**Background**
Our humanoid robot handles tools, boxes and bags made for people. It needs a right hand: a five-finger dexterous hand with eleven joints, six of them commanded independently, and a sense of touch. We also need the two-axis wrist that carries it. The arm team will add the wrist's drives later, so deliver the wrist locked straight.

**Goals**
- Each finger presses with 30 N at the middle of its end pad, and the thumb with 20 N, for a few seconds at any bend.
- The four hooked fingers hold a 40 kg static lift, shared evenly, 25 mm from the knuckles.
- An empty finger closes fully in 0.8 s.
- Thumb and index finger pinch pad to pad.
- The grip holds when the emergency stop cuts the motor supply.
- At least 900 touch points are spread over the digits and palm.
- One digit can be exchanged without removing the others.

**Constraints**
- Mass: 615 g, made up of 500 g for the hand and 115 g for the wrist.
- Size: 280 mm from the arm's face to the longest fingertip. The palm, without the thumb, is at most 115 mm wide and 65 mm thick. Fingers reach at least 80 mm beyond the knuckle.
- Arm's face: a 16 mm spigot, four M4 screws at ±13 mm across and ±8 mm front to back, and a 3 mm dowel 13 mm to the side. The wrist axes cross 14.5 mm above it. The forearm measures 76 x 62 mm there.
- Supply: 24 V, 6 A for motors; a separate 24 V for logic; RS-485. One plug.
- Use: indoors, dry.
- Volume: 100 a year. Cost: 5,000 euros a hand, with little money for tooling.
- We are a robot builder with a general machine shop and printers. Regular suppliers do castings, mouldings, sheet metal, springs, gears, heat treatment, coatings and electronics.

---

Positions are in mm: x across the palm toward the thumb, y toward the back of the hand, z from the arm's face to the fingertips.

**What the hand has to hold**

1. **Two cases size a finger.** The 40 kg lift puts 392 / 4 = 98 N on each finger. At 25 mm from the knuckle that is 2.45 N m, held without power. Pressing is the driven case: 30 N at the middle of the end pad, 67 mm from the knuckle when the finger is straight.

2. **Six motors, not eleven.** A motor of the size needed weighs 28 g. Eleven would take 308 g of the hand's 500 g, while six take 168 g. Each digit therefore has one motor for two joints, and the thumb has a second for its swivel.

**Six motors in one palm**

3. **The motors lie in the palm.** They are 14 mm in diameter and 42 mm long. One does not fit in a 44 mm finger link beside two hinges, and the forearm belongs to the arm.

4. **Four behind the frame, two in front.** The fingers stand at a 23 mm pitch, which leaves at most 9 mm between their motors, too little for another. The thumb's two motors lie across the palm in front of the frame. The whole stack is 33 mm deep.

5. **Worms instead of brakes.** The stop must not drop the load. Spur gears would need six brakes. A single-start worm of module 0.5 and 7 mm pitch diameter has a lead angle of 4.1° and locks itself, provided its grease contains no PTFE or moly. The price is efficiency: the train passes about 35%.

6. **What a finger drive gives.** The motor gives 6 mN m for a grip at 0.94 A, so six stay within the 6 A supply. Through a 27:1 gearhead and a 32-tooth wheel that is 0.006 x 27 x 32 x 0.35 = 1.81 N m at the wheel, and 2.06 N m at peak, where the driver holds the motor to 6.8 mN m. A 20:1 gearhead would be faster, but a straight finger would press with only 23 N and the thumb with 18 N.

**One rope, two joints**

7. **A steel rope closes both joints.** In a finger it winds on a drum that is one piece with the worm wheel, on the knuckle's own axis. With the rope at 6.2 mm radius, the pull is 1.81 / 0.0062 = 292 N, and 332 N at peak. The lift asks at most 2.45 / 0.0062 = 395 N of a rope that breaks above 1,100 N.

8. **The drum is small, so the rope wears.** The usual 25 rope diameters would make a 30 mm drum for the 1.2 mm rope, and the finger is 22 mm thick. The drum has about 10, and the rope is a service part. A worn rope could break and drop the load, so a bending test at 395 N must set after how many closings it is changed, well before it fails. The drive board counts them, keeps the count when it is switched off, and refuses a new grip beyond that number.

9. **A link keeps the tip from rolling up.** With the rope alone, a straight finger's outer joint has a lever of 3.5 mm and its base 6.2 mm, a ratio of 0.56. A force on the pad asks for 23 / 67 = 0.34. The tip would curl before the base pressed fully. A 1.2 mm spring-steel link ties the outer joint to the base's angle, so the rope drives both together.

10. **Two curl rates from one outer link.** It has two crank holes. The middle and ring fingers use the quick one, and a slot in their link lets the base go on closing after the tip reaches its stop.

11. **Hardened wheels.** The lift puts up to 2.45 N m / 8 mm = 306 N on a tooth. Over a 3.2 mm face that is 306 / (3.2 x 0.5 x 0.36) = 530 MPa at the root, where bronze would yield. The wheels are case-hardened 16MnCr5, with teeth throated to wrap the worm so that they touch along a line. The worm hob this needs is one of the few special tools we buy. A tooth's root bears 460 MPa for life and 1,400 MPa once, so it stands the lift's 530 MPa, but not at every grip. The motor's full 7.5 mN m would pull the rope with 366 N and put 530 x 366 / 395 = 491 MPa there at each hard grip. The finger drivers therefore stop at 6.8 mN m, or 332 N, which gives 530 x 332 / 395 = 445 MPa. That is only 3% below the 460 MPa, so an endurance run of wheel and worm has to confirm it before release. The drivers are set on a force gauge: 35 N at the pad of a straight index or little finger, 38 N at the middle or ring finger's.

**A thumb that swivels without carrying its motors**

12. **Both thumb wheels share the swivel shaft.** The lower is pinned to the carrier and swivels it through 90°. The upper turns free with a rope drum and bends the thumb. With the bending motor on the carrier, the moving thumb would weigh 28 g more and the motor's lead would have to flex. In return, the bending motor must follow every swivel move.

**Structure, skin and touch**

13. **A ribbed plate.** Four fingers at 30 N bend the frame with about 15 N m at its mid-height. A solid 4 mm plate 75 mm wide would turn by 15,000 x 67 / (71,000 x 400) = 0.035 rad, over 4 mm at the pads. Two ribs, 2 mm thick and 10.5 mm high, would make that section nearly seven times stiffer; the frame's windows leave about five times. Frame, finger bases and links are milled 7075.

14. **Printed shells.** Six different nylon covers would need six injection moulds for 100 hands a year. Sintered PA12 needs none and allows ribs and undercuts. The rubber pads are simple enough for two-plate moulds.

15. **Touch films under the pads.** Five digits with 140 points each, 238 on the palm and 80 at the knuckles make 1,018. Each digit's two films are one flex with one tail, so seven tails reach the board.

16. **The wrist.** A yoke, a cross and a fork set the two axes. Four 2.5 mm dowels lock one axis, and the yoke's tails between jaws of the fork lock the other.

**How the pieces are made**
- Milled 7075: frame, bracket, finger bases, links, thumb block and carrier, drum keeper, yoke and fork. All five digits share the same two links.
- Turned: bronze bushes, steel worms and studs, aluminium pulley, idler and drum.
- Hobbed, hardened, then lapped on their own worms: six wheels. Wheel and worm stay a pair.
- Laser-cut spring steel with reamed holes: coupling links.
- Bought: gear motors, thrust bearings, hinge barrels, rope with swaged ends, films, socket, dowels and screws.

**Leads**
- Each motor has a seven-way flat lead to the drive board behind the frame.
- Film tails plug into the tactile board in front, with a loop of slack at each joint.

**Order of assembly**
1. Screw the thumb block, with its motors, to the frame. Its screws later lie under the finger motors.
2. Build each finger complete with its motor, set it on its dowel and fix it with two screws from behind.
3. Fit bracket and boards, plug in the leads, and fit the palm shell.
4. Bring the thumb in through its window and push the swivel shaft down.
5. Close the knuckle shell and back cover with six screws, then add the wrist's cross, fork and cuff.

For service, the six screws free the shells. A finger then unplugs and lifts off after two screws; the thumb comes out once its shaft's set screw is loosened and the shaft pushed up.

**Check against the brief**
- Eleven joints, six commanded: met, with two in each of five digits, the thumb's swivel, and six motors.
- Finger force, 30 N: to be tested, because the margin is small when straight and the 35% is an estimate. In the index and little fingers the outer joint turns 0.76 times as fast as the base there, so 292 x (6.2 + 0.76 x 3.5) / (67 + 0.76 x 23) = 31 N, and 35 N at peak. The middle and ring fingers, at 1.74 times, give 34 N. Half shut, the estimate is 45 N.
- Thumb force, 20 N: to be tested, as it rests on the same 35%. Its rope pulls with 0.006 x 27 x 28 x 0.35 / 0.007 = 227 N, so a straight thumb gives 227 x (6.2 + 0.99 x 3.5) / (67 + 0.99 x 23) = 24 N, and 30 N at peak.
- 40 kg lift: for a single lift the rope has a margin of 1,100 / 395 = 2.8 and the teeth 1,400 / 530 = 2.6. How many lifts the teeth stand above their 460 MPa must be worked out before release; the whole hand is to be proof-tested.
- Closing in 0.8 s: to be tested. The wheel turns 172° at 236°/s running light, 0.73 s, to which the motor's start adds.
- Pinch: to be tested. A half-folded middle finger gets in the thumb's way and must open first.
- Grip after a stop: the worms lock by their angle, 4.1° against the 5.7° that a friction of 0.1 would hold; to be tested under vibration.
- Touch: met, 1,018 points for the 900 asked.
- Exchange of one digit: met. A finger takes its motor along; a new thumb takes over the old one's two wheels, which are paired with the worms in the block.
- Mass, 615 g: missed. The estimate is about 700 g, to be weighed. We see no cheap way to save 85 g, as the motors alone take 168 g and thinner metal costs stiffness. Question to the buyer: can the arm carry 700 g?
- Size: met, at 250 mm long (limit 280), 101 mm wide (115) and about 55 mm thick (65), with a 90 mm finger reach (at least 80).
- Arm's face and wrist axes: met, with a 16 mm bore, M4 holes at ±13 and ±8 mm, a 3 mm dowel hole at 13 mm, a 76 x 62 mm cuff and axes crossing at 14.5 mm.
- Supply: met, as six drivers limited to 1 A draw 6 A at most. The one seven-way plug also brings the logic's 24 V and RS-485.
- Indoor use: met with greased, unsealed joints, which would not suit dust or water.
- Cost: not costed, so the 5,000 euros stay open until pieces, hob and pad moulds are priced for 100 hands a year, before release. Six motors, shared links and printed covers serve it.

**Ropes without a set life**

A safe life for the ropes is still missing: the model that follows has none, and until the bending test sets it, the drive board has no number to stop at. This holds up the hand's release, as do the wheels' endurance run, their number of lifts and the costing. The mass waits for the buyer's answer.

design.py (build123d, millimetres) builds the pieces and their assembly, and ends with product, the parts list, where each made piece names the folder of its shop programs. Its other words: bodies: what moves as one, the first standing still; joins: how the copies of a body hold; joints: a tree, each at 0 in the pose drawn; stops: copies that meet at the end of a range; loops: pins that close a linkage; couples: gears, screws, belts and cables; springs: their two ends; cables: drawn only; order: each copy with the way it comes from, and how far; show: about six seconds of the product at work; stands: false if it is held, hung or bolted down; mounted: what a wall, door or bench holds; part_of: the larger machine; carries: the load of its use; yearly: how many are made in a year; spec: the ratings, loads, sizes and flows of such a product; drives: what moves each axis; tools: tool points with their payload; tolerances: datums, sizes and fits that matter, by piece. Part 1 of 3:

FILE: design.py
"""Cable-driven right hand with eleven axes and six drives, on the wrist of its humanoid."""
import functools
import math
from bisect import bisect
from collections import namedtuple
from itertools import accumulate

from build123d import *


YEARLY = 100
# A hole's kind: drill, ream, tap, "blind ream", "blind tap", flat (bottom), rope (blind, with the drill's point) or mouth (chamfer only).
# Its sink: the mouth diameter of its 90 degree chamfer.
Hole = namedtuple("Hole", "at way d depth kind sink", defaults=("drill", 0))
PITCH = {1.6: 0.35, 2: 0.4, 2.5: 0.45, 3: 0.5, 4: 0.7, 5: 0.8}
CORNER = 1.6  # inside corners left by a 3 mm cutter
DEEP_CORNER = 2.1  # and by a 4 mm cutter

# ---- Digits. A link lies along z from its hinge, x is the hinge's axis, and the pad faces -y.
INNER_LENGTH = 44
OUTER_LENGTH = 46
Finger = namedtuple("Finger", "x z splay base quick")  # knuckle, the angle at which it stands, and whether its tip curls at the quick rate
FINGERS = {"index": Finger(32, 158, 2, 0, False), "middle": Finger(9, 160, 0, 50, True), "ring": Finger(-14, 154, 0, 50, True), "little": Finger(-37, 148.5, -1, 33, False)}
THUMB_BASE = 57
BASE_RANGE, OUTER_RANGE, SWIVEL_RANGE = 90, 100, 90
HALF = 9.8  # half widths: digit,
FORK = 7.6  # inside of a fork,
TONGUE = 7.1  # outside of the link that swings in it,
THROAT = 5.6  # and the room between that link's cheeks
PIN, PIN_LENGTH = 3, 18
BARREL, BARREL_THREAD = 17.2, 4.5  # a hinge pin slips in, and a countersunk screw in each end keeps it
RUNNING = 3.05  # reamed bore that turns on a hinge pin
TIGHT, FIRM, BUSH_TIGHT = -0.01, -0.015, -0.02  # press fit of an m6 pin that is shut in, of one that nothing else keeps, and of a bush
ANODISED = 0.05  # room for the hard coat in a pulley's bore
BUSH_D, BUSH_FLANGE, BUSH_FLANGE_D = 4.5, 0.4, 6.5
EYE_R, EYE_FRONT = 4.3, 4.5  # cheek round a base bush, and its face that closes onto the base's steps
FRONT, BACK = -6.8, 9.2  # faces of the inner link under pad and cover
STOP = 7  # the base joint opens until the link's shoulder lands this far above the axis
NECK, NECK_FRONT = INNER_LENGTH - 6.2, -4.7  # the outer link closes onto this edge
HEEL, SHOULDER = 3, 6.3  # and opens onto a shoulder this far below and behind its axis
CHANNEL = (17.5, 33, -5.9)  # channel of the inner link: from, to, floor
WEBS = (14, 36.8)  # the webs across its back end here
ROPE_SLOT = 2.5  # the tendon runs in a slot of that floor
BOSS = (1.2, INNER_LENGTH + 0.5, 7.6)  # round boss of the outer joint's fork: y, z, radius
GUSSET = (8.4, -3.5, 7.4, 33)  # root of that boss under the skin: half width, y from and to, z from
ROOF = ((-7.5, 8.85), (2.5, HALF), (9.5, 9.05))  # the two facets of that boss: y, x
PIN_MOUTH, PIN_MOUTH_D = 9.5, 4.5  # countersink of a hinge screw
SEAM, GAP = 2.5, 0.2  # pad and cover part here, each this far from the line
BASE_CLEAR, BOSS_CLEAR = 10, 9.4  # pads and covers keep this far from the joint below them
RIM, RIM_SEAM, RIM_DEPTH = 1.2, 0.5, 0.3  # a seam sets off a rim along that edge
ARCH = (5.6, 12)  # the outer cover's edge is arched: its crown, and its radius
FILM = 0.3  # tactile film
INNER_FILM = (5.5, 18, 32)  # half width, from, to
OUTER_FILM = (4.2, 22)  # half width, length
OUTER_FACE = ((-5.3, 14), (-3, 38))  # sloping face of the outer link under its pad: y, z
LEAD_X, STRIP = 4.6, 1.5  # the strip that joins a digit's two films runs here, in a groove between the closing stops, and is this wide
TIP_FACET = ((-5.5, 37.6), (1, 45.8))  # flat end of the outer pad: y, z
OUTER_TIP = (4.6, 39)  # half width and end of the outer link under its skin
EYE_SLOT, LUG_HALF = (3, 8), 3.6  # the outer link's middle slot, wide and long, and the two lugs beside it
ANCHOR, ANCHOR_D, ANCHOR_LENGTH = (-3.2, 4.8), 2.5, 12  # loose cross pin for the tendon's eye, shut in by the fork
# Skins: z, x from, x to, y from, y to
INNER_ROWS = [(5, -HALF, HALF, -8.7, 13.2), (24, -HALF, HALF, -8.6, 13.4), (36, -9.7, 9.7, -8.3, 12.9), (48, -9.5, 9.5, -8, 11.8)]
OUTER_ROWS = [(5, -9.6, 9.6, -7.6, 11.6), (17, -9.4, 9.4, -7.5, 10.8), (26, -9, 9, -7, 9.7), (37, -8.3, 8.3, -5.5, 7.8), (39, -8.1, 8.1, -4.8, 7.3),
              (41.5, -7.6, 7.6, -2.8, 6.6), (44, -6.6, 6.6, -0.6, 5.6), (45.5, -5.2, 5.2, 0.9, 4.6), (OUTER_LENGTH, -4, 4, 1.6, 3.9)]
DIGIT_FULLNESS = 3.6

# ---- Coupling links. Each ties a stud in front of the base joint to a crank pin behind the outer joint, so that the tip
# curls only as far as the base has bent, and a pad can press with the drive's whole force. Places are y
FINGER_STUD, THUMB_STUD = (-5.6, -6.4), (-7.6, -7)
CRANK, QUICK_CRANK = (4.15, -6.3), (2, -3.8)  # the tip curls about as fast as the base, or twice as fast until it meets its stop
LINK_X, LINK_THICK, LINK_EYE, LINK_WAIST = -5.5, 1.2, 2.2, 1.5
LINK_PIN, LINK_BORE, LINK_SLOT = 2, 2.05, (2.2, 12)  # a quick link has a slot, wide and long, in which the base goes on closing
CRANK_LENGTH, CRANK_R = 10, 2.1
STUD_HEAD_D, STUD_HEAD = 3, 0.5  # a stud is pressed in as far as its head. A finger's wheel shuts the link in on it, and on the thumb a clip does
CLIP_GROOVE, CLIP_D, CLIP, CLIP_PLAY, CLIP_LAND = 1.5, 4, 0.4, 0.05, 0.55  # DIN 6799 size 1.5

# ---- Tendon: 7 x 49 stainless rope of 0.045 mm wires, which breaks above 1,100 N. The drive's peak pulls it with 330 N. It flexes only
# where it winds on, at a tenth of its drum's diameter; drums of the usual 25 diameters don't fit in a finger, and the rope is a wearing part.
ROPE = 1.2
BALL, BALL_SEAT, ROPE_WAY = 3, 3.1, 1.5  # ball swaged on its end, the hole that takes it, and the rope's way out
WAY_R, WAY_SWEEP, WAY_STEP = 3.5, 113, 45  # that way is an arc which meets the drum at a tangent, and is shallower near the teeth
DRUM_R, THUMB_DRUM_R = 6.2, 7  # to the rope's centre
DRUM_END = 0.75  # wheel and pulley end here, and the spring's arbor begins
EYE_HEAD, EYE_THICK, EYE_SHANK, EYE_LENGTH = 4.8, 2, 2.4, 8.5  # eye swaged on the rope's other end
GUARD, GUARD_WEB, GUARD_GAP = (6.9, 7.5, -0.55), 1.25, (153, 5)  # the arbor's lip over the rope: radii and edge; its gap: angle and width
SPRING_WIRE, SPRING_R, SPRING_TURNS, SPRING_PITCH, SPRING_LEG, SPRING_PRELOAD = 0.8, 7.2, 4, 0.81, 9, 65  # 21 to 56 N mm, 430 to 1,170 MPa
SPRING_START, ARBOR_R = 1.7, 6  # the arbor leaves the coil room to shrink as it winds up
REST = SPRING_R + SPRING_WIRE / 2  # faces that the spring's legs press on
SPRING_ANGLES = sorted({f.base for f in FINGERS.values()} | {THUMB_BASE})  # all five are one spring, listed by the angle that its joint winds it to

MODULE, PRESSURE, BACKLASH = 0.5, 20, 0.01
WORM_D, WORM_TIP_D, WORM_HALF, WORM_HUB = 7, 7.9, 3.8, 3.2
WORM_ROOT_D = WORM_D - 2.5 * MODULE
LEAD = math.pi * MODULE
HELIX = math.degrees(math.atan(MODULE / WORM_D))  # 4.1 degrees: it locks itself
GROOVE_TIP = LEAD / 2 - 2.5 * MODULE * math.tan(math.radians(PRESSURE)) + BACKLASH
HOB_TIP_R, WHEEL_BACKLASH = WORM_D / 2 + 1.25 * MODULE, 0.04  # the wheels' hob is a copy of the worm, with a longer and thicker thread
WRAP = 1.6  # a wheel's throat wraps the worm this far to each side, so that their flanks touch along a line
FLANK_RISES = [0.5, 1.1, 1.7, 2.4]  # a flank passes through points this many modules above the round root
FINGER_TEETH, THUMB_TEETH = 32, 28
FINGER_CENTRES, THUMB_CENTRES = (WORM_D + MODULE * FINGER_TEETH) / 2, (WORM_D + MODULE * THUMB_TEETH) / 2
WHEEL_X, WHEEL_FACE = -2.3, 3.2
COLLAR_R, COLLAR = 7.2, 0.3  # a plain collar keeps link and stud off a finger wheel's teeth; its hub takes the worm's thrust to the bush
HOME_LUG = (-5.35, 3.4, -1.8)  # a lug on that collar lands on the base when the finger is open: there its x, least y and greatest z
MOTOR_D, MOTOR_LENGTH, MOTOR_FACE, MOTOR_BOLTS = 14, 42, -19, 11
PILOT_D, PILOT_LENGTH, SHAFT_D, SHAFT_LENGTH, SHAFT_FLAT = 8, 1, 3, 10, 1
MOTOR_WALL = 5
THRUST_WIDTH = 3.5
WORM_FOOT = MOTOR_FACE + PILOT_LENGTH + THRUST_WIDTH
WORM_SCREW = WORM_FOOT + 3
JOURNAL, JOURNAL_END = 4.3, 6.4  # seat of the bush at the worm's far end, whose flange takes the thrust of opening
BRIDGE_HALF = 3.9
# Brushless motor, 6.4 mN m/A and 6 ohm: 34,000 rpm running light on 24 V. For the seconds of a grip it gives 6 mN m at 27,000 rpm (0.94 A), and
# 7.5 mN m below 21,000 rpm, where its driver draws the limit of 1 A. Planetary gearhead 27:1 at 85%; greased worm at 45%; its bush at 92%
# The wheels are throated and case-hardened, and bear 460 MPa at a tooth's root for life, 1,400 MPa once, and 1,470 MPa on the flank
MOTOR_RPM, MOTOR_RATED, MOTOR_PEAK, GEARHEAD, EFFICIENCY = 34000, 0.006, 0.0075, 27, 0.35
FINGER_PEAK = 0.0068  # the finger drivers stop here, which keeps a tooth's root at 445 MPa

BASE_HALF, BASE_WAIST, TAB, TAB_END = 8.6, -8.5, 4, -29.2
BASE_NOSE = -7.8  # the cheeks reach this far forward round the stud
STEP = THROAT + 0.05  # below the link the fork narrows to this half width
LEDGE, LEDGE_TOP = 1.8, -5.6  # the spring's leg presses on this ledge
WORM_ROOM = (-7, 7.4)  # the step gives way to the worm: x, y
LINK_ROOM = (1.5, 3.5)  # the fork is this much deeper as far back as this y, for a slotted link's end
BASE_WINDOW = (-2.2, 6.8, -12.6, -6.6)
ANVIL = (-4.55, -6.1)  # behind that the left step is wider for the wheel's lug: as far as this x, and down to this z
TAB_SCREWS, TAB_FOOT = [(7.2, -21.5), (7.2, -26.7)], 3  # they go in from behind, between the motors; the tab tapers to this x
BASE_DOWEL = (WHEEL_X, 2)  # it stands in the frame's top edge

# ---- Thumb. Its block and carrier have their origin on the swivel axis, level with the thumb's base pin.
SWIVEL = (28, -18, 105)
THUMB_OUT, THUMB_PLANE = 24, -THUMB_DRUM_R
IDLER = (11, 8.9)  # it only keeps the rope down, which passes it straight
IDLER_PIN = 2.5
SHAFT, SHAFT_PLAY = 4, 0.04
THUMB_FACE, THUMB_COLLAR, THUMB_MESH = 4.9, 1.3, 1.9
SWIVEL_WHEEL, BEND_WHEEL = -17.2, -2.9
DRUM_FOOT = BEND_WHEEL + THUMB_FACE + THUMB_COLLAR
DRUM_FLANGE_D, DRUM_FLANGE, DRUM_HEIGHT, DRUM_SCREW = 22, 1.7, 6.8, 4
DRUM_LIP_D, DRUM_LIP = 15.2, 0.8  # its upper flange
DRUM_LUG = (7.8, 10, 3, 2)  # a lug under the drum lands on the block's column when the thumb is open: radii, width and height
KEEPER_R, KEEPER_WALL, KEEPER_HUB_D, KEEPER_GAP = 8.5, 0.8, 5.6, 0.05  # a cup over the drum keeps a slack rope on the barrel
KEEPER_WINDOW = (-1.8, 3.6)  # it is open for the rope and the set screw beyond this x and in front of this y
DRUM_WAY, DRUM_BALL_X = -3.3, -3  # the rope's way lies along x at this y, and ends at the ball
LOWER_LUG, UPPER_LUG, LUG_R = (SWIVEL_WHEEL + THUMB_FACE + THUMB_COLLAR, -7), (12.6, 16.7), 6.3
CARRIER_FOOT, CARRIER_NOSE, CARRIER_ROUND = -9.3, 9.3, 3
CARRIER_CREASE, CARRIER_FALL = -2, 0.4  # below this z its front falls back so far toward the rounded edge
SPOT_FACE, SPOT_FACE_Y = 2.5, -7.5  # a flat in the sloping flank, this wide, on which the set screw's hole starts
THUMB_PIN_HEAD, THUMB_PIN_CROWN = 3.6, 0.3
WHEEL_PINS = [(-4.2, 0), (4.2, 0)]
LOWER_ARM, UPPER_ARM, ARM_CHAMFER = (-23.5, -20.3), (19.8, 23.2), 1.4
SWIVEL_BUSH_D, SWIVEL_BUSH_LENGTH, SWIVEL_FLANGE, SWIVEL_FLANGE_D = 6, 3, 0.6, 8.5
BUSH_NECK, BUSH_NECK_D, MIDDLE_SPACER = 2.4, 5.6, 3.9  # the necks are faced to suit, and keep the throats within 0.05 of the worms
SWIVEL_STOP, STOP_LUG = 8.5, (4, 13)  # the upper lug's square corner swings between two lugs of the block, which begin at this y and z
COLUMN_END = 8.5  # the column that carries the worms' bushes reaches to this x
TIE_FRONT, TIE_FOOT = 11, 1  # a tie joins its head to the upper arm, behind the drum's flange and above the motor's screw: from this y and z
BLOCK_BACK = -SWIVEL[1]
BLOCK_SCREWS, BLOCK_DOWELS = [(-16.5, 14), (-16.5, -8.15), (9, 20)], [(-16.5, 20.5), (-16.5, -21)]  # x, z

# ---- Palm: z, x from, x to, y from
PALM_ROWS = [(56, -34, 34, -17, 17), (58, -36.7, 36.7, -20, 19), (64, -40, 39.5, -24.5, 21.5), (78, -45, 43.7, -28.5, 24.5), (90, -48, 46, -27.5, 25.5),
             (105, -50, 48.6, -24.5, 26), (120, -51, 50, -23, 26.5), (135, -50.4, 47.5, -21.5, 24.5), (148, -49.5, 44.9, -17, 22.3), (165, -48.5, 43.5, -13, 20)]
PALM_SEAM, PALM_FULLNESS, WALL, SHELL_GAP = 6, 3.5, 1.6, 0.4
BACK_CREASE = 120  # the back cover breaks here, and falls toward the knuckles
PAD_PROUD, PAD_SUNK, PAD_RECESS = 0.4, 0.5, 0.7
FRONT_RIM = [(-54, 134.6), (-48, 135), (-41.5, 135.7), (-33.5, 138.5), (-22, 142.3), (-10, 145), (5.5, 147.8), (21.5, 148.9), (33.5, 148.5), (43, 147.2), (52, 145)]
BACK_RIM = [(-54, 132), (-50, 134), (-46, 139.5), (-40, 148.5), (-25, 157), (-3, 160.5), (19, 162), (33, 160), (39.5, 154.5), (44.5, 147.5), (52, 142)]
KNUCKLE_SEAM = [(-54, 121), (-49.5, 123), (-41.5, 125.8), (-25.5, 127.6), (5.5, 128.7), (29, 129), (48, 127.7), (54, 127)]
WINDOW_BLEND = 1  # the rim of the thumb's window is rounded
WINDOW_TURN = 30  # the thumb's window is cut from this far round toward the thumb, so that no edge of it runs out thin
WINDOW = [(-5.2, 107), (-4.1, 116), (-0.5, 122.6), (7.6, 124.8), (18.4, 124.8), (28, 123.8), (33.1, 118.5), (35.2, 106),
          (31.5, 94), (24.3, 88), (12.3, 86.5), (2.8, 87.6), (-3.2, 91.6), (-5.3, 98.5)]
PALM_PAD = [(-44.5, 112.5), (-42.5, 119), (-36.5, 122.5), (-27.5, 123.5), (-17.5, 124), (-8, 123), (-3.2, 118), (-2, 107), (-0.5, 94), (3.5, 87.3), (10.5, 84), (20.5, 82.5),
            (24.5, 79), (24.5, 71.5), (22, 65.5), (16.5, 63), (-2, 62.5), (-21.5, 62.7), (-30, 64.3), (-35.3, 69.5), (-40.5, 82.5), (-43.5, 96.5)]
KNUCKLE_PAD = [(-40.3, 129.3), (-38, 132), (-29.5, 136.5), (-16, 140.7), (2, 143.5), (19.5, 144.5), (26.5, 144.1), (29.7, 142.5), (31, 138.5),
               (31.2, 134.3), (30.1, 132.2), (27, 131.5), (19.5, 131.2), (2, 130.7), (-17.5, 129.7), (-33.5, 128.6)]
DECK_EDGE = -9  # the knuckle shell's top ledge reaches back to here
Side = namedtuple("Side", "way z edge")  # a shell screw: which side, its height, and the frame's edge there
KNUCKLE_SCREWS = [Side(-1, 127, 46.3), Side(1, 133.6, 43.5)]
PALM_SCREWS = [Side(-1, 110, 46.1), Side(-1, 68, 37), Side(1, 112, 44.7), Side(1, 75, 38.3)]
COVER_TAB, SCREW_SEAT = 1.2, 2.7
# Ribs lead the grip from the pads into the frame and the finger bases, and the wall keeps its thickness under the pads
RIB, RIB_EDGE = 1.6, -15.2  # the palm's ribs pass over the thumb's motors
PALM_RIBS = [(76, 21), (96.5, 3.6), (112.3, 3.6), (122.5, 3.6)]  # across the palm: z, and the x at which each ends
PALM_SPINE, PALM_WALL = (2.8, 64, 123.3), (-39.7, 90, 113.1)  # along it: x, z from and to; the second stands on the frame
PALM_FEET = [(-34, -28, 76), (8, 15, 76), (1, 8.5, 112.3)]  # x from and to, z
KNUCKLE_RIBS = (7, 134)  # two to a finger: x from its middle, z from
LEAD_SLOTS, LEAD_SLOT = {"palm": (-20, -22.3, 117.5), "knuckle": (-2.5, -19.9, 137)}, (4, 1.2)  # the films' tails pass the shells here

# ---- Frame and boards
FRAME = 4
SLOT_PLAY, SLOT_TRAVEL, SLOT_MOUTH = 0.03, 0.6, 0.2  # of each pair of dowels, the second stands in a slot that points at the first
# Two ribs on its back carry the fingers' bending. They stand on the bracket, and run beside the drive board and the motors to the top edge: x, z
FRAME_RIBS = [[(-29.7, 58), (-29.7, 84), (-25, 119), (-25, 129.5)], [(30, 58), (42.2, 122), (42.2, 138)]]
FRAME_RIB, FRAME_BACK, RIB_FOOT, RIB_HEAD, RIB_TAPER = 2, 14.5, 13, 7, 10
BOARD, DRIVE_STANDOFF, TOUCH_STANDOFF = 1.6, 3, 7
DRIVE_BOARD, DRIVE_BOARD_AT, DRIVE_HOLES = (56, 26), (0, 73), [(-24.5, -1.5), (24.5, -1.5)]
TOUCH_BOARD, TOUCH_BOARD_AT, TOUCH_HOLES = (46, 18), (-15.5, 122.5), [(-19.5, -5.5), (19.5, -5.5)]
FINGER_SOCKETS = [(21.5, 9), (9.5, 9), (-2.5, 9), (-21.5, 9)]  # these face the back cover,
THUMB_SOCKETS, HUB_SOCKET, SUPPLY_SOCKET = [(-9.3, 9), (-20.5, 9)], (1.5, 9), (-10.5, -0.5)  # and these the frame's window
# The films' tails slide down into flat sockets; those of the top row are reached from above while the knuckle shell is off
FILM_PITCH = 10.6
FILM_SOCKETS = {**{name: (FILM_PITCH * (k - 1.5), 5.5) for k, name in enumerate(["little", "knuckle", "index", "thumb"])},
                **{name: (FILM_PITCH * (k - 1), -4.3) for k, name in enumerate(["ring", "palm", "middle"])}}
LINK_SOCKET = (-7, -4.5)  # this one faces the frame's window
PLUG = 4.3  # height of a socket with its plug
TAIL_MOUTH = (2.3, 0.9)  # a flat socket's mouth: from its middle, and above the board

# ---- Wrist bracket
BRACKET_FOOT, BRACKET_TOP, BRACKET_PLATE = 31, 58, 2
BRACKET_HALF, BRACKET_FRONT, BRACKET_BACK, BRACKET_R, BRACKET_WALL = 32.5, -15, 16, 10, 1.3
BRACKET_MOUTH, BRACKET_SILL, CHEEK_R = 19, 42.5, 4
BRACKET_RAKE = ((BRACKET_FRONT, 33.5), (-6, BRACKET_FOOT))  # the cheeks rise toward the palm side: y, z
BAR, BAR_TOP, STUD_BOSS = 2.3, 37.5, 4.3  # a beam of that half width crosses the bar, and runs to the back wall
YOKE_SCREWS = (-7.5, 7.5)
SCOOP_END = 9.8  # the beam is scooped out as far back as this
SOCKET_LAND = 1.2  # the socket's screws stand on lands this far below the plate
FLANGE, FLANGE_TOP, FLANGE_Z = 4, 67, 63
FLANGE_SCREWS, FLANGE_DOWELS = (-27, -17, 17, 27), (-22, 22)
SOCKET_Y, SOCKET_MOUTH = -8.4, (15, 6)
SOCKET_SCREWS = [(x, SOCKET_Y + y) for x in (-10.5, 10.5) for y in (-2.2, 2.2)]

# ---- Top of the forearm. The arm's own drives for its two axes are left out, and dowels and keys lock them
CROSS_Z = 14.5
YOKE_HALF, YOKE_IN, YOKE_OUT, YOKE_EYE, YOKE_BAR, YOKE_KEY = 3.5, 14, 19, 7.3, 24.5, 1
YOKE_TAIL, TAIL_JAW = 0.5, 7.5  # each leg ends in a tail, between two jaws of the fork's sole
SPOOL_END, SPOOL_DOWEL, SPOOL_DOWELS = 6.5, 2.5, 4.4  # two dowels through each post go into the spool's end
TRUNNION_D = 8
POST_IN, POST_OUT, POST_HALF, POST_TOP, SOLE = 18, 24, 6, 25.5, 4
SOLE_HALF, SOLE_DEEP, CUFF_SCREWS = 31.5, 12, (-8, 8)
ARM_PILOT, ARM_SCREWS, ARM_DOWEL = 16, (13, 8), 13  # the arm's spigot, four M4 screws and dowel enter the sole from below
CUFF_ROWS = [(0, -38, 38, -31, 31), (10, -37, 37, -30, 30), (17, -35.7, 35.7, -28.7, 28.7), (20, -34.5, 34.5, -27.5, 27.5), (21, -32.8, 32.8, -25.8, 25.8)]
CUFF_ROOM = [(-1, -36.5, 36.5, -29.5, 29.5), (10, -35.4, 35.4, -28.4, 28.4), (16, -34.1, 34.1, -27.1, 27.1), (19, -31.5, 31.5, -24.5, 24.5), (22, -31, 31, -24, 24)]

X, Y, Z = Vector(1, 0, 0), Vector(0, 1, 0), Vector(0, 0, 1)
FAR = 200


# ---------------------------------------------------------------- sketches and features

def outline(points):
    """A closed sketch through (u, v) corners; a third number rounds that corner."""
    spots, ends = [Vector(p[0], p[1]) for p in points], []
    for k, p in enumerate(points):
        at, radius = spots[k], p[2] if len(p) > 2 else 0
        a, b = (spots[k - 1] - at).normalized(), (spots[(k + 1) % len(spots)] - at).normalized()
        half = math.radians(a.get_angle(b)) / 2
        back, middle = radius / math.tan(half), radius / math.sin(half) - radius
        ends.append((at + a * back, at + (a + b).normalized() * middle, at + b * back) if radius else (at, None, at))
    edges = []
    for (start, middle, end), following in zip(ends, ends[1:] + ends[:1]):
        if middle is not None:
            edges.append(Edge.make_three_point_arc(start, middle, end))
        if (following[0] - end).length > 1e-6:
            edges.append(Edge.make_line(end, following[0]))
    return Face(Wire(edges))


def panel(u0, u1, v0, v1, radius=0):
    return outline([(u0, v0, radius), (u1, v0, radius), (u1, v1, radius), (u0, v1, radius)])


def disc(u, v, radius):
    return Face(Wire.make_circle(radius, Plane((u, v, 0))))


def patch(points):
    """A smooth closed sketch."""
    return Face(Wire([Edge.make_spline([Vector(p) for p in points], periodic=True)]))


def above(points, lift=0.0):
    """All that lies above a smooth line."""
    line = [Vector(u, v + lift) for u, v in points]
    corners = [line[-1], Vector(line[-1].X, FAR), Vector(line[0].X, FAR), line[0]]
    return Face(Wire([Edge.make_spline(line), *(Edge.make_line(a, b) for a, b in zip(corners, corners[1:]))]))


def placed(axis, sketch, at):
    """The sketch square to an axis. Its (u, v) are (y, z) for X, (x, z) for Y and (x, y) for Z."""
    return Plane(axis * at, x_dir=Y if axis == X else X, z_dir=-Y if axis == Y else axis) * sketch


def pad(axis, sketch, start, end, mode=Mode.ADD):
    extrude(placed(axis, sketch, start), amount=abs(end - start), dir=axis * math.copysign(1, end - start), mode=mode)


def cut(axis, sketch, start=-FAR, end=FAR):
    pad(axis, sketch, start, end, Mode.SUBTRACT)


def keep(axis, sketch, start=-FAR, end=FAR):
    pad(axis, sketch, start, end, Mode.INTERSECT)


def prism(axis, sketch, start=-FAR, end=FAR):
    return Solid.extrude(placed(axis, sketch, start), axis * (end - start))


def turned(profile, mode=Mode.ADD):
    """Revolves (r, z) corners about z."""
    revolve(Plane.XZ * outline(profile), Axis.Z, mode=mode)


def pilot_depth(hole):
    """How deep the drill goes, at full diameter, for a blind tapped or reamed hole."""
    return hole.depth + (2 * PITCH[hole.d] if hole.kind == "blind tap" else 0.6)


def drill(holes):
    for h in holes:
        r, lip = h.d / 2, max(h.sink - h.d, 0) / 2
        profile = [(0, -0.6), (r + lip + 0.6, -0.6), (r, lip)] if lip else [(0, -0.6), (r, -0.6)]
        if h.kind.startswith("blind"):
            core = r - (PITCH[h.d] / 2 if h.kind == "blind tap" else 0.05)
            profile += [(r, h.depth), (core, h.depth), (core, pilot_depth(h)), (0, pilot_depth(h) + core / math.tan(math.radians(70)))]
        else:
            profile += [(r, h.depth + 0.05), (0, h.depth + 0.05 + (r / math.tan(math.radians(59)) if h.kind == "rope" else 0))]
        revolve(Plane(h.at, z_dir=h.way) * (Plane.XZ * outline(profile)), Axis(h.at, h.way), mode=Mode.SUBTRACT)


def section(z, x0, x1, y0, y1, mid, fullness):
    """A full oval, widest at y = mid."""
    x, half, edges = (x0 + x1) / 2, (x1 - x0) / 2, []
    for deep in (y1 - mid, y0 - mid):
        turns = [k * math.pi / 400 for k in range(401)]
        fine = [Vector(x + half * math.copysign(abs(math.cos(t)) ** (2 / fullness), math.cos(t)), mid + deep * (abs(math.sin(t)) ** (2 / fullness) if 0 < k < 400 else 0), z) for k,
                t in enumerate(turns)]
        run = [0, *accumulate((b - a).length for a, b in zip(fine, fine[1:]))]
        spots = [(bisect(run, s := run[-1] * k / 12) - 1, s) for k in range(1, 12)]
        points = [fine[0], *(fine[i] + (fine[i + 1] - fine[i]) * ((s - run[i]) / (run[i + 1] - run[i])) for i, s in spots), fine[-1]]
        ways = [Y * math.copysign(run[-1] / 12, way * deep) for way in (1, -1)]
        edges.append(Edge.make_spline(points, ways, parameters=list(range(13)), scale=False))
    return Wire(edges)


def even(rows, count):
    """Rows at even steps, on curves that pass through the given ones and never overshoot them."""
    steps = [math.hypot(b[0] - a[0], max(abs(v - u) for u, v in zip(a[1:], b[1:]))) for a, b in zip(rows, rows[1:])]
    rates = [[(v - u) / h for u, v in zip(a, b)] for a, b, h in zip(rows, rows[1:], steps)]
    slopes = [rates[0], *([2 * p * q / (p + q) if p * q > 0 else 0 for p, q in zip(a, b)] for a, b in zip(rates, rates[1:])), rates[-1]]
    out = []
    for i in range(count):
        s, k = i * sum(steps) / (count - 1), 0
        while k < len(steps) - 1 and s > steps[k]:
            s, k = s - steps[k], k + 1
        t, h = s / steps[k], steps[k]
        out.append([(1 + 2 * t) * (1 - t) ** 2 * a + t * (1 - t) ** 2 * h * p + t * t * (3 - 2 * t) * b + t * t * (t - 1) * h * q for a,
                    b, p, q in zip(rows[k], rows[k + 1], slopes[k], slopes[k + 1])])
    return out


def skin(rows, mid, fullness, count):
    return Solid.make_loft([section(*row, mid, fullness) for row in even(rows, count)])


def shrunk(rows, depth):
    return [(z, x0 + depth, x1 - depth, y0 + depth, y1 - depth) for z, x0, x1, y0, y1 in rows]


@functools.cache
def inner_skin(depth=0.0):
    return skin(shrunk(INNER_ROWS, depth), SEAM, DIGIT_FULLNESS, 6)


@functools.cache
def outer_skin(depth=0.0):
    return skin(shrunk(OUTER_ROWS, depth), SEAM, DIGIT_FULLNESS, 26)


@functools.cache
def palm_skin(depth=0.0, creased=False):
    """The palm's outer body, or the body that lies this deep under it; creased, it is two bodies that meet at an angle."""
    rows = []
    for k, row in enumerate(PALM_ROWS):
        a, b = PALM_ROWS[max(k - 1, 0)], PALM_ROWS[min(k + 1, len(PALM_ROWS) - 1)]
        lean = [min(math.hypot(1, (b[i] - a[i]) / (b[0] - a[0])), 1.25) for i in range(5)]
        rows.append((row[0] - abs(depth) / 4 * (k == 0) + abs(depth) / 4 * (row is PALM_ROWS[-1]), *(row[i] + depth * lean[i] * (1 if i % 2 else -1) for i in range(1, 5))))
    if creased:
        k = [row[0] for row in PALM_ROWS].index(BACK_CREASE)
        return skin(rows[:k + 1], PALM_SEAM, PALM_FULLNESS, 14).fuse(skin(rows[k:], PALM_SEAM, PALM_FULLNESS, 8))
    return skin(rows, PALM_SEAM, PALM_FULLNESS, 22)


def gap_section(count, height):
    """A worm wheel's tooth gap about +x, at this height above the middle of its throat: all that the hob sweeps as it rolls through."""
    pitch_r, centres = MODULE * count / 2, (WORM_D + MODULE * count) / 2
    root = centres - math.sqrt(HOB_TIP_R ** 2 - height ** 2)

    def swept(x, r, side):
        """The angle at which a point of the hob's flank, x from the wheel's axis, crosses the radius r."""
        half = (LEAD / 2 + WHEEL_BACKLASH) / 2 - (math.hypot(centres - x, height) - WORM_D / 2) * math.tan(math.radians(PRESSURE))
        along, roll = half + side * LEAD * math.atan2(height, centres - x) / math.tau, math.acos(min(x / r, 1))
        return math.degrees(along / pitch_r + abs(roll - r * math.sin(roll) / pitch_r))

    flank = lambda r, side: Vector(*polar(r, side * max(swept(root + (r - root) * k / 100, r, side) for k in range(101))), height)
    left, right = ([flank(root + MODULE * rise, side) for rise in FLANK_RISES] for side in (1, -1))
    flanks = [Edge.make_spline(points, parameters=FLANK_RISES) for points in (left, right)]
    floor = Edge.make_spline([left[0], flank(root, 1), flank(root, -1), right[0]], parameters=[0, 1, 2, 3])
    return Wire([*flanks, floor, Edge.make_line(left[-1], right[-1])])


def throated_rim(count, start, end, mesh):
    """A right-hand worm wheel's rim from z = start to end, with its throat and a tooth on +x at z = mesh. Beyond the throat the gaps run straight on."""
    twist = math.degrees(math.tan(math.radians(HELIX)) / (MODULE * count / 2))
    sections = [Pos(0, 0, mesh) * gap_section(count, WRAP * k / 3) for k in range(-3, 4)]
    ends = [Solid.make_loft([last, Pos(0, 0, run) * Rot(0, 0, twist * run) * last], ruled=True) for last, run in ((sections[0], -WRAP), (sections[-1], WRAP))]
    gap = Solid.make_loft(sections).fuse(*ends)
    pad(Z, disc(0, 0, MODULE * (count + 2) / 2), start, end)
    with PolarLocations(0, count, 180 / count):
        add(gap, mode=Mode.SUBTRACT)


def ring(bore, outside, start, end, edge=0.15):
    """Corners of a sleeve with chamfered edges."""
    a, b = bore / 2, outside / 2
    return [(a, start + edge), (a + edge, start), (b - edge, start), (b, start + edge), (b, end - edge), (b - edge, end), (a + edge, end), (a, end - edge)]


def heading(point):
    return math.degrees(math.atan2(point[1], point[0]))


def polar(radius, angle, centre=(0, 0)):
    return centre[0] + radius * math.cos(math.radians(angle)), centre[1] + radius * math.sin(math.radians(angle))


def swung(point, angle):
    return polar(math.hypot(*point), heading(point) + angle)


def arc_slot(centre, radius, start, end, width):
    """A slot with round ends along an arc."""
    middle, half = (start + end) / 2, width / 2
    outer, inner = ([polar(r, a, centre) for a in (start, middle, end)] for r in (radius + half, radius - half))
    tips = [polar(half, a + turn, polar(radius, a, centre)) for a, turn in ((start, -90), (end, 90))]
    return Face(Wire([Edge.make_three_point_arc(*points) for points in (outer, (outer[2], tips[1], inner[2]), inner[::-1], (inner[0], tips[0], outer[0]))]))


def mirrored(half):
    """Corners of an outline that is symmetric about u = 0."""
    return half + [(-p[0], *p[1:]) for p in half[::-1]]


# ---------------------------------------------------------------- links

def fork_boss(grow=0.0):
    y, z, r = BOSS
    cheek = outline([(-7 - grow, INNER_LENGTH - 3.6, 0), (y, INNER_LENGTH - 3.6), (y, z + r + grow), (-4.3 - grow, z + r + grow, 3.5)])
    return disc(y, z, r + grow).fuse(cheek).clean().face()


def hinge_bore(half):
    """A fork's reamed bore, with a countersink at each end."""
    return [Hole((PIN_MOUTH, 0, half), -X, PIN, 2 * HALF, "ream", PIN_MOUTH_D), Hole((-PIN_MOUTH, 0, half), X, PIN, 1, "mouth", PIN_MOUTH_D)]


INNER_SIDE = [(-EYE_FRONT, -EYE_R, EYE_R), (EYE_R, -EYE_R, EYE_R), (EYE_R, STOP, DEEP_CORNER), (BACK, STOP), (BACK, INNER_LENGTH - HEEL), (SHOULDER, INNER_LENGTH - HEEL),
              (SHOULDER, NECK), (NECK_FRONT, NECK), (NECK_FRONT, CHANNEL[1]), (FRONT, CHANNEL[1]), (FRONT, 15), (-EYE_FRONT, 9, 4)]
BUSH_SEAT = [Hole((TONGUE, 0, 0), -X, BUSH_D, 2 * TONGUE, "ream", BUSH_D + 0.4), Hole((-TONGUE, 0, 0), X, BUSH_D, 1, "mouth", BUSH_D + 0.4)]
INNER_HOLES = [*BUSH_SEAT, *hinge_bore(INNER_LENGTH)]


def gusset(grow=0.0):
    half, y0, y1, z = GUSSET
    return prism(X, panel(y0 - grow, y1 + grow, z - grow, INNER_LENGTH - HEEL), -half - grow, half + grow)


@functools.cache
def make_inner_link():
    with BuildPart() as link:
        pad(X, outline(INNER_SIDE), -TONGUE, TONGUE)
        cut(X, panel(-3, 6.4, WEBS[0] + 1, GUSSET[3] - 2, 2.6))  # lightening window
        add(gusset())
        pad(X, fork_boss(), -HALF, HALF)
        for side in (1, -1):
            cut(Z, outline([(side * x, y) for y, x in ROOF] + [(side * 12, ROOF[-1][0]), (side * 12, ROOF[0][0])]))
        cut(Y, panel(-FORK, FORK, INNER_LENGTH - HEEL, FAR))  # fork; the outer link opens onto its floor
        cut(Y, panel(-FORK, FORK, NECK, FAR), -FAR, SHOULDER)
        cut(Y, panel(-THROAT, THROAT, -FAR, STOP + 0.6, DEEP_CORNER))
        cut(Y, panel(-THROAT, THROAT, WEBS[1], FAR, CORNER))
        cut(Y, panel(-THROAT, THROAT, -FAR, CHANNEL[0], DEEP_CORNER), -FAR, REST)  # throats; the spring's leg presses on the first web
        cut(Y, panel(-THROAT, THROAT, CHANNEL[1] - 1.8, FAR, DEEP_CORNER), -FAR, REST)
        cut(Y, panel(-THROAT, THROAT, WEBS[0], CHANNEL[1] + 1.8, DEEP_CORNER), CHANNEL[2], FAR)
        cut(Y, panel(-ROPE_SLOT / 2, ROPE_SLOT / 2, *CHANNEL[:2]))
        drill(INNER_HOLES)
    return link.part


TONGUE_R = -OUTER_FACE[0][0]
OUTER_SIDE = [(-TONGUE_R, -5.5, TONGUE_R), (3.2, -5.5, 1.9), (5, -HEEL, CORNER), (8.6, -HEEL), (9.1, 3.8, 8), (8.4, 10),
              (4.8, OUTER_TIP[1], 1.5), (OUTER_FACE[1][0] + 0.1, OUTER_TIP[1]), OUTER_FACE[0]]
OUTER_PLAN = mirrored([(TONGUE, -10), (TONGUE, OUTER_FACE[0][1]), OUTER_TIP])
OUTER_POCKET, OUTER_WELL = [(5.7, 7, DEEP_CORNER), (3.5, 36.5, DEEP_CORNER)], [(5.2, 9, DEEP_CORNER), (4.3, 22, DEEP_CORNER)]
OUTER_FLOOR, OUTER_WELL_FLOOR, SIDE_SLOT_END = -1.2, -3.5, 2.5
OUTER_HOLES = [*BUSH_SEAT, Hole((TONGUE, *ANCHOR), -X, ANCHOR_D + 0.02, 2 * TONGUE, "ream")]
CRANK_HOLES = [Hole((half, *at), -X, LINK_PIN + TIGHT, 2 * half, "ream", LINK_PIN + 0.3) for half, at in ((TONGUE, QUICK_CRANK), (LUG_HALF, CRANK))]


@functools.cache
def make_outer_link():
    with BuildPart() as link:
        pad(X, outline(OUTER_SIDE), -TONGUE, TONGUE)
        keep(Y, outline(OUTER_PLAN))
        pad(X, Rot(0, 0, heading(CRANK)) * panel(-CRANK_R, math.hypot(*CRANK) + CRANK_R, -CRANK_R, CRANK_R, CRANK_R), -LUG_HALF, LUG_HALF)  # crank
        heel = OUTER_SIDE[3]
        to_heel = (heel[0] - CRANK[0], heel[1] - CRANK[1])
        tangent = polar(CRANK_R, heading(to_heel) - math.degrees(math.acos(CRANK_R / math.hypot(*to_heel))), CRANK)
        pad(X, outline([(0, 0), CRANK, tangent, heel]), -LUG_HALF, LUG_HALF)  # its web to the heel
        cut(X, outline([(-2, 10.5, DEEP_CORNER), (6.4, 10.5, DEEP_CORNER), (3.4, 34.5, DEEP_CORNER), (-2, 34.5, DEEP_CORNER)]))  # lightening window
        cut(Y, panel(-EYE_SLOT[0] / 2, EYE_SLOT[0] / 2, -FAR, EYE_SLOT[1], EYE_SLOT[0] / 2))
        for side in (1, -1):  # one slot for the coupling link, and one for the films' strip
            cut(Y, panel(side * LUG_HALF, side * THROAT, -FAR, SIDE_SLOT_END, (THROAT - LUG_HALF) / 2))
        cut(Y, panel(LUG_HALF, THROAT, 0, FAR), -FAR, FILM - TONGUE_R)  # groove for that strip
        cut(Y, outline(mirrored(OUTER_POCKET)), OUTER_FLOOR, FAR)
        cut(Y, outline(mirrored(OUTER_WELL)), OUTER_WELL_FLOOR, FAR)
        drill([*OUTER_HOLES, *CRANK_HOLES])
    return link.part


def link_length(stud, crank):
    return math.dist(stud, (crank[0], crank[1] + INNER_LENGTH))


def link_outline(length, slot, bows):
    """Corners of a coupling link from its stud to its crank pin; bows: places along it, and how far its bar stands back there."""
    eye, waist = LINK_EYE, LINK_WAIST
    back = [(eye, -eye, eye), (eye, slot + 1), *((bow + waist, z) for z, bow in bows), (eye, length - 1), (eye, length + eye, eye)]
    front = [(-eye, -eye, eye), (-eye, slot + 1, 2), *((bow - waist, z, 1.5) for z, bow in bows), (-eye, length - 1, 2), (-eye, length + eye, eye)]
    return back + front[::-1]


def link_holes(length, slot=0):
    return [Hole((LINK_THICK, 0, z), -X, LINK_BORE, LINK_THICK, "ream") for z in ((length,) if slot else (0, length))]


def link_slot():
    """The stud bears on the slot's near end."""
    width, length = LINK_SLOT
    return panel(-width / 2, width / 2, -LINK_PIN / 2, length + LINK_PIN / 2, width / 2)


def flat_link(length, bows, slot=0):
    with BuildPart() as link:
        pad(X, outline(link_outline(length, slot, bows)), 0, LINK_THICK)
        if slot:
            cut(X, link_slot())
        drill(link_holes(length, slot))
    return link.part


COUPLING_LENGTH, SLOTTED_LENGTH, THUMB_LENGTH = link_length(FINGER_STUD, CRANK), link_length(FINGER_STUD, QUICK_CRANK), link_length(THUMB_STUD, CRANK)


def make_coupling_link():
    return flat_link(COUPLING_LENGTH, [(3.2, 0), (11, 0), (15, 0.4), (COUPLING_LENGTH - 3.2, 0)])


def make_slotted_link():
    """Its bar gives way to the channel's floor and to the outer hinge pin."""
    return flat_link(SLOTTED_LENGTH, [(LINK_SLOT[1] + 3, 0.9), (SLOTTED_LENGTH - 2.6, 0.65)], LINK_SLOT[1])


def make_thumb_link():
    """Its bar is bowed over the channel's floor."""
    return flat_link(THUMB_LENGTH, [(3.2, 0.6), (8, 1.5), (13, 1.5), (23, 0.1), (THUMB_LENGTH - 3.2, 0)])


def rim_seam(skin_at, ends):
    """The seam that runs beside a skin's edge; ends(by) is what shapes that edge, grown by so much."""
    return ends(RIM + RIM_SEAM).cut(ends(RIM)).cut(skin_at(RIM_DEPTH))

def inner_pad_foot(by=0.0):
    """What is cut from the inner skin to let the base joint close."""
    corner = outline([(-12, 21.7 + by), (-7.3, 12.2 + by), (-2.5, 9.6 + by), (-2.5, 0), (-12, 0)])
    return prism(X, corner, -12, 12).fuse(prism(X, disc(0, 0, BASE_CLEAR + by), -12, 12))


def inner_pad_top():
    """And to let the outer joint close."""
    top = INNER_LENGTH
    return prism(X, outline([(-12, top - 9.6), (-6.8, top - 9.6), (-5, top - 5.6), (-3, top - 5.6), (-3, top + 9), (-12, top + 9)]))


def inner_pad_room():
    return [prism(X, fork_boss(0.25)), gusset(0.1), prism(Z, panel(-TONGUE, TONGUE, FRONT, 20)),
            prism(Y, panel(-INNER_FILM[0], INNER_FILM[0], 0, INNER_FILM[2] + 2.4), FRONT - FILM, 0),
            prism(Y, panel(-TONGUE, TONGUE, 0, CHANNEL[0] - 2.5)), prism(Y, panel(-FORK, FORK, NECK - 1.6, FAR))]


@functools.cache
def make_inner_pad():
    with BuildPart() as part:
        add(inner_skin())
        add(rim_seam(inner_skin, inner_pad_foot), mode=Mode.SUBTRACT)
        keep(Z, panel(-20, 20, -20, SEAM - GAP))
        for room in [inner_pad_foot(), inner_pad_top(), *inner_pad_room()]:
            add(room, mode=Mode.SUBTRACT)
    return part.part


def inner_cover_end(by):
    return prism(X, disc(0, 0, BASE_CLEAR + by), -12, 12).fuse(prism(X, panel(0, 15, 0, STOP + 0.5 + by), -12, 12))


@functools.cache
def make_inner_cover():
    with BuildPart() as cover:
        add(inner_skin())
        add(rim_seam(inner_skin, inner_cover_end), mode=Mode.SUBTRACT)
        keep(Z, panel(-20, 20, SEAM + GAP, 20), STOP + 0.5, INNER_LENGTH + 2.9)
        cut(X, outline([(8.8, INNER_LENGTH + 3), (14, INNER_LENGTH - 3.5), (14, INNER_LENGTH + 3)]))
        cut(X, disc(0, 0, BASE_CLEAR))
        cut(X, fork_boss(0.25))
        add(gusset(0.15), mode=Mode.SUBTRACT)
        cut(Z, panel(-TONGUE - 0.15, TONGUE + 0.15, 0, BACK))
        cut(Z, panel(-FORK, FORK, 0, BACK + 0.3), INNER_LENGTH - HEEL - 0.3, FAR)
        cut(Z, panel(-THROAT - 0.2, THROAT + 0.2, 0, BACK + 0.9), NECK + 1, FAR)  # room for the crank
        cut(Z, outline(mirrored([(8.5, 0), (8.3, 8.8, 3), (5.6, 11.9, 5)])), WEBS[0] + 1.5, GUSSET[3] - 1)
        for z in (WEBS[0] + 0.1, CHANNEL[1] + 0.5):  # two ribs locate it in the channel
            pad(Y, panel(-2.8, 2.8, z, z + 1.2), BACK - 1.5, BACK + 0.5)
    return cover.part


def outer_film_place():
    (y0, z0), (y1, z1) = OUTER_FACE
    return Pos(0, (y0 + y1) / 2, (z0 + z1) / 2) * Rot(-math.degrees(math.atan2(y1 - y0, z1 - z0)), 0, 0)


def outer_pad_end(by=0.0):
    """What is cut from the outer skin to let its joint close."""
    return prism(X, outline([(-12, 14.5 + 1.3 * by), (-3, 6.5 + 1.3 * by), (-3, 0), (-12, 0)]), -12, 12).fuse(prism(X, disc(0.8, 0.6, BOSS_CLEAR + by), -12, 12))


def outer_cover_end(by=0.0):
    crown, radius = ARCH
    arch = panel(-12, 12, 0, crown + radius).cut(disc(0, crown + radius + 0.5, radius + 0.5 - by)).face()
    return prism(Y, arch, 0, 15).fuse(prism(X, disc(0.8, 0.6, BOSS_CLEAR + by), -12, 12))


def outer_pad_room():
    core = prism(X, outline([(OUTER_FACE[0][0], -5), (20, -5), (20, OUTER_TIP[1]), *OUTER_SIDE[-2:]])) & prism(Y, outline(OUTER_PLAN))
    film = outer_film_place() * prism(Y, panel(-OUTER_FILM[0], OUTER_FILM[0], -OUTER_FILM[1] / 2, OUTER_FILM[1] / 2), -FILM, 1)
    return [core, film, prism(Y, panel(-TONGUE, TONGUE, 0, 9.3)), prism(Y, panel(OUTER_FILM[0] - STRIP - 0.1, THROAT, 0, 17), -6, 0)]


@functools.cache
def make_outer_pad():
    with BuildPart() as part:
        add(outer_skin())
        add(rim_seam(outer_skin, outer_pad_end), mode=Mode.SUBTRACT)
        keep(Z, panel(-20, 20, -20, SEAM - GAP))
        (y0, z0), (y1, z1) = TIP_FACET
        cut(X, outline([(2 * y0 - y1, 2 * z0 - z1), (2 * y1 - y0, 2 * z1 - z0), (2 * y0 - y1, 2 * z1 - z0)]))
        for room in [outer_pad_end(), *outer_pad_room()]:
            add(room, mode=Mode.SUBTRACT)
    return part.part


@functools.cache
def make_outer_cover():
    with BuildPart() as cover:
        add(outer_skin())
        add(rim_seam(outer_skin, outer_cover_end), mode=Mode.SUBTRACT)
        keep(Z, panel(-20, 20, SEAM + GAP, 20))
        add(outer_cover_end(), mode=Mode.SUBTRACT)
        add(prism(X, outline(OUTER_SIDE)) & prism(Y, outline([(x + math.copysign(0.15, x), z) for x, z in OUTER_PLAN])), mode=Mode.SUBTRACT)
        add(prism(Z, outline(mirrored([(7.6, 0), (7.4, 6.3, 2), (5, 8.3, 4)])), 15, 26), mode=Mode.SUBTRACT)
        pad(Y, panel(-3.4, 3.4, OUTER_POCKET[0][1] + 0.1, OUTER_POCKET[0][1] + 1.3), 7, 9.5)  # a rib locates it in the pocket
    return cover.part


# ---------------------------------------------------------------- hinges

def flanged(bore, seat, length, flange_d, flange):
    """Corners of a bush that is pressed toward -z until its flange lands on z = 0."""
    a, b = bore / 2, (seat - BUSH_TIGHT) / 2
    return [(a, 0.15 - length), (a + 0.15, -length), (b - 0.155, -length), (b, 0.3 - length), (b, 0), (flange_d / 2, 0), (flange_d / 2, flange), (a + 0.15, flange), (a, flange - 0.15)]


BUSH = flanged(RUNNING, BUSH_D, TONGUE - THROAT, BUSH_FLANGE_D, BUSH_FLANGE)
DRUM_FLOOR, HUB_FOOT, HUB_R = DRUM_R - ROPE / 2, 0.05 - THROAT, 2.05
ARBOR_BORE, PULLEY_BORE = RUNNING + 0.05, RUNNING + ANODISED
ARBOR = [(ARBOR_BORE / 2, GUARD[2]), (GUARD[1], GUARD[2]), (GUARD[1], GUARD_WEB), (ARBOR_R, GUARD_WEB), (ARBOR_R, THROAT - 0.3), (ARBOR_R - 0.2, THROAT - 0.1),
         (ARBOR_BORE / 2 + 0.2, THROAT - 0.1), (ARBOR_BORE / 2, THROAT - 0.3)]
PULLEY_FLANGE = (7.4, -2.6, -1.85)  # the thumb's rope makes a full turn between it and the arbor: radius, from, to
PULLEY = [(PULLEY_BORE / 2, HUB_FOOT), (HUB_R, HUB_FOOT), (HUB_R, PULLEY_FLANGE[1]), PULLEY_FLANGE[:2], PULLEY_FLANGE[::2], (DRUM_FLOOR, PULLEY_FLANGE[2]),
          (DRUM_FLOOR, DRUM_END), (PULLEY_BORE / 2 + 0.2, DRUM_END), (PULLEY_BORE / 2, DRUM_END - 0.2)]


LINK_FACE = LINK_X + LINK_THICK
GROOVE_AT = (LINK_FACE + 0.1, LINK_FACE + 0.1 + CLIP + CLIP_PLAY)


def stud_profile(end, groove=()):
    """Corners of a headed stud that stands in a fork's left cheek."""
    r, head, top = LINK_PIN / 2, STUD_HEAD_D / 2, -HALF - STUD_HEAD
    neck = [(r, groove[0]), (CLIP_GROOVE / 2, groove[0]), (CLIP_GROOVE / 2, groove[1]), (r, groove[1])] if groove else []
    return [(0, top), (head - 0.15, top), (head, top + 0.15), (head, -HALF), (r, -HALF), *neck, (r, end - 0.15), (r - 0.15, end), (0, end)]


LINK_STUD, CLIPPED_STUD = stud_profile(LINK_FACE + 0.05), stud_profile(GROOVE_AT[1] + CLIP_LAND, GROOVE_AT)
# The thumb's base pin has a countersunk head in front, and takes a hinge screw behind
PIN_R, PIN_END = PIN / 2 - 0.005, -BARREL / 2
THUMB_PIN = [(0, PIN_END), (PIN_R - 0.1, PIN_END), (PIN_R, PIN_END + 0.1), (PIN_R, HALF - THUMB_PIN_HEAD / 2 + PIN_R), (THUMB_PIN_HEAD / 2, HALF),
             (THUMB_PIN_HEAD / 2 - THUMB_PIN_CROWN, HALF + THUMB_PIN_CROWN), (0, HALF + THUMB_PIN_CROWN)]
THUMB_PIN_HOLE = Hole((0, 0, PIN_END), Z, 2, BARREL_THREAD, "blind tap", PIN_MOUTH_D - 2 * (PIN_MOUTH + PIN_END))


def turned_piece(profile, holes=()):
    with BuildPart() as part:
        turned(profile)
        drill(holes)
    return part.part


def make_bush():
    return turned_piece(BUSH)


def make_link_stud():
    return turned_piece(LINK_STUD)


def make_thumb_stud():
    return turned_piece(CLIPPED_STUD)


def make_thumb_pin():
    return turned_piece(THUMB_PIN, [THUMB_PIN_HOLE])


def make_spring_arbor():
    """Its lip closes the drum's groove, so that a slack rope stays in it; the rope leaves by a gap, and turns the arbor with the link."""
    with BuildPart() as arbor:
        turned(ARBOR)
        cut(Z, disc(0, 0, GUARD[0]), -FAR, DRUM_END + 0.05)
        cut(Z, panel(0, FAR, -GUARD_GAP[1] / 2, GUARD_GAP[1] / 2), -FAR, DRUM_END + 0.05)
    return arbor.part


def make_joint_pulley():
    return turned_piece(PULLEY)


def spring_end(angle):
    return SPRING_START + SPRING_PITCH * (SPRING_TURNS + angle / 360)


def make_return_spring(angle):
    r = SPRING_WIRE / 2
    with BuildPart() as spring:
        turned([(SPRING_R - r - 0.01, SPRING_START - r - 0.01), (REST + 0.01, SPRING_START - r - 0.01),
                (REST + 0.01, spring_end(angle) + r + 0.01), (SPRING_R - r - 0.01, spring_end(angle) + r + 0.01)])
        pad(Y, disc(SPRING_R, SPRING_START, r), -SPRING_LEG, 0)
        add(Rot(0, 0, angle) * prism(Y, disc(SPRING_R, spring_end(angle), r), 0, SPRING_LEG))
    return spring.part


# ---------------------------------------------------------------- worm drives

WORM = [(SHAFT_D / 2 + 0.2, WORM_FOOT), (WORM_HUB - 0.2, WORM_FOOT), (WORM_HUB, WORM_FOOT + 0.2), (WORM_HUB, -8.2), (WORM_HUB - 0.2, -8), (2.7, -8), (2.7, -WORM_HALF),
        (3.2, -WORM_HALF), (WORM_TIP_D / 2, -WORM_HALF + 0.5), (WORM_TIP_D / 2, WORM_HALF - 0.5), (3.2, WORM_HALF),
        (PIN / 2, WORM_HALF), (PIN / 2, JOURNAL_END - 0.3), (PIN / 2 - 0.3, JOURNAL_END), (0, JOURNAL_END), (0, WORM_FOOT)]
WORM_BORE = Hole((0, 0, WORM_FOOT), Z, SHAFT_D, 5.8, "blind ream", SHAFT_D + 0.4)
WORM_CROSS_HOLE = Hole((WORM_HUB, 0, WORM_SCREW), -X, 2, WORM_HUB - 0.9, "tap")


@functools.cache
def make_worm():
    root, top = WORM_ROOT_D / 2, WORM_TIP_D / 2 + 0.1
    mouth = GROOVE_TIP / 2 + (top - root) * math.tan(math.radians(PRESSURE))
    flanks = Plane.XZ * outline([(root, -GROOVE_TIP / 2), (top, -mouth), (top, mouth), (root, GROOVE_TIP / 2)])
    groove = Solid.sweep(flanks, Wire([Edge.make_helix(LEAD, LEAD, root)]), is_frenet=True)
    with BuildPart() as worm:
        turned([(0, -WORM_HALF), *WORM[7:11], (0, WORM_HALF)])
        for k in range(-3, 3):
            add(Pos(0, 0, k * LEAD) * groove, mode=Mode.SUBTRACT)
        turned([(0, WORM_FOOT), *WORM[1:7], (0, -WORM_HALF)])
        turned([(0, WORM_HALF), *WORM[11:15]])
        drill([WORM_BORE, WORM_CROSS_HOLE])
    return worm.part


WHEEL_SPAN = (WHEEL_X - WHEEL_FACE / 2, WHEEL_X + WHEEL_FACE / 2)
COLLAR_FACE = WHEEL_SPAN[0] - COLLAR
WHEEL_FLOAT = (HUB_FOOT + THROAT) + (FORK - TONGUE - BUSH_FLANGE)  # the worm's thrust pushes the wheel onto the link's bush, and that onto the fork's cheek
WHEEL_MESH = WHEEL_X + WHEEL_FLOAT  # there the throat is centred on the worm
TOOTH = 360 / FINGER_TEETH
WHEEL_HOME = 31 * TOOTH  # the wheel of an open finger stands so, with the rope nearly half round its drum
# The wheels' throats are cut while they are soft. Once hard, each wheel is lapped in its place on its own worm, and the two stay a pair
FINGER_WHEEL = [(RUNNING / 2, HUB_FOOT), (HUB_R, HUB_FOOT), (HUB_R, COLLAR_FACE), (COLLAR_R, COLLAR_FACE), (COLLAR_R, WHEEL_SPAN[1]),
                (DRUM_FLOOR, WHEEL_SPAN[1]), (DRUM_FLOOR, DRUM_END), (RUNNING / 2 + 0.2, DRUM_END), (RUNNING / 2, DRUM_END - 0.2)]
WAY_CENTRE, WAY_FLOOR = (DRUM_FLOOR + ROPE_WAY / 2 - WAY_R, 0), DRUM_END - (BALL + ROPE) / 2
WHEEL_BALL = (*polar(WAY_R, WAY_SWEEP, WAY_CENTRE), DRUM_END - BALL / 2)  # the spring's arbor covers it
FINGER_WHEEL_HOLES = [Hole((*WHEEL_BALL[:2], DRUM_END), -Z, BALL_SEAT, 2.4, "rope"),
                      *[Hole((*polar(3.6, a), DRUM_END), -Z, 2.5, DRUM_END - COLLAR_FACE) for a in (130, 185, 240, 295)]]


@functools.cache
def make_finger_wheel():
    with BuildPart() as wheel:
        throated_rim(FINGER_TEETH, *WHEEL_SPAN, WHEEL_MESH)
        cut(Z, disc(0, 0, 6))
        turned(FINGER_WHEEL)
        x, y, z = HOME_LUG
        lug = outline([(y, -EYE_FRONT), (FAR, -EYE_FRONT), (FAR, z), (y, z, 1.2)]) & disc(0, 0, COLLAR_R)
        pad(Z, Rot(0, 0, -WHEEL_HOME) * lug, x, COLLAR_FACE)
        cut(Z, arc_slot(WAY_CENTRE, WAY_R, 0, WAY_SWEEP, ROPE_WAY), WHEEL_SPAN[1], FAR)
        cut(Z, arc_slot(WAY_CENTRE, WAY_R, WAY_STEP, WAY_SWEEP, ROPE_WAY), WAY_FLOOR, FAR)
        drill(FINGER_WHEEL_HOLES)
    return wheel.part


THUMB_WHEEL = [(SHAFT / 2, 0.2), (SHAFT / 2 + 0.2, 0), (6.2, 0), (6.2, THUMB_FACE + THUMB_COLLAR - 0.3), (5.9, THUMB_FACE + THUMB_COLLAR),
               (SHAFT / 2 + 0.2, THUMB_FACE + THUMB_COLLAR), (SHAFT / 2, THUMB_FACE + THUMB_COLLAR - 0.2)]
THUMB_WHEEL_HOLES = [Hole((x, y, THUMB_FACE + THUMB_COLLAR), -Z, 2.05, THUMB_FACE + THUMB_COLLAR, "ream", 2.3) for x, y in WHEEL_PINS]
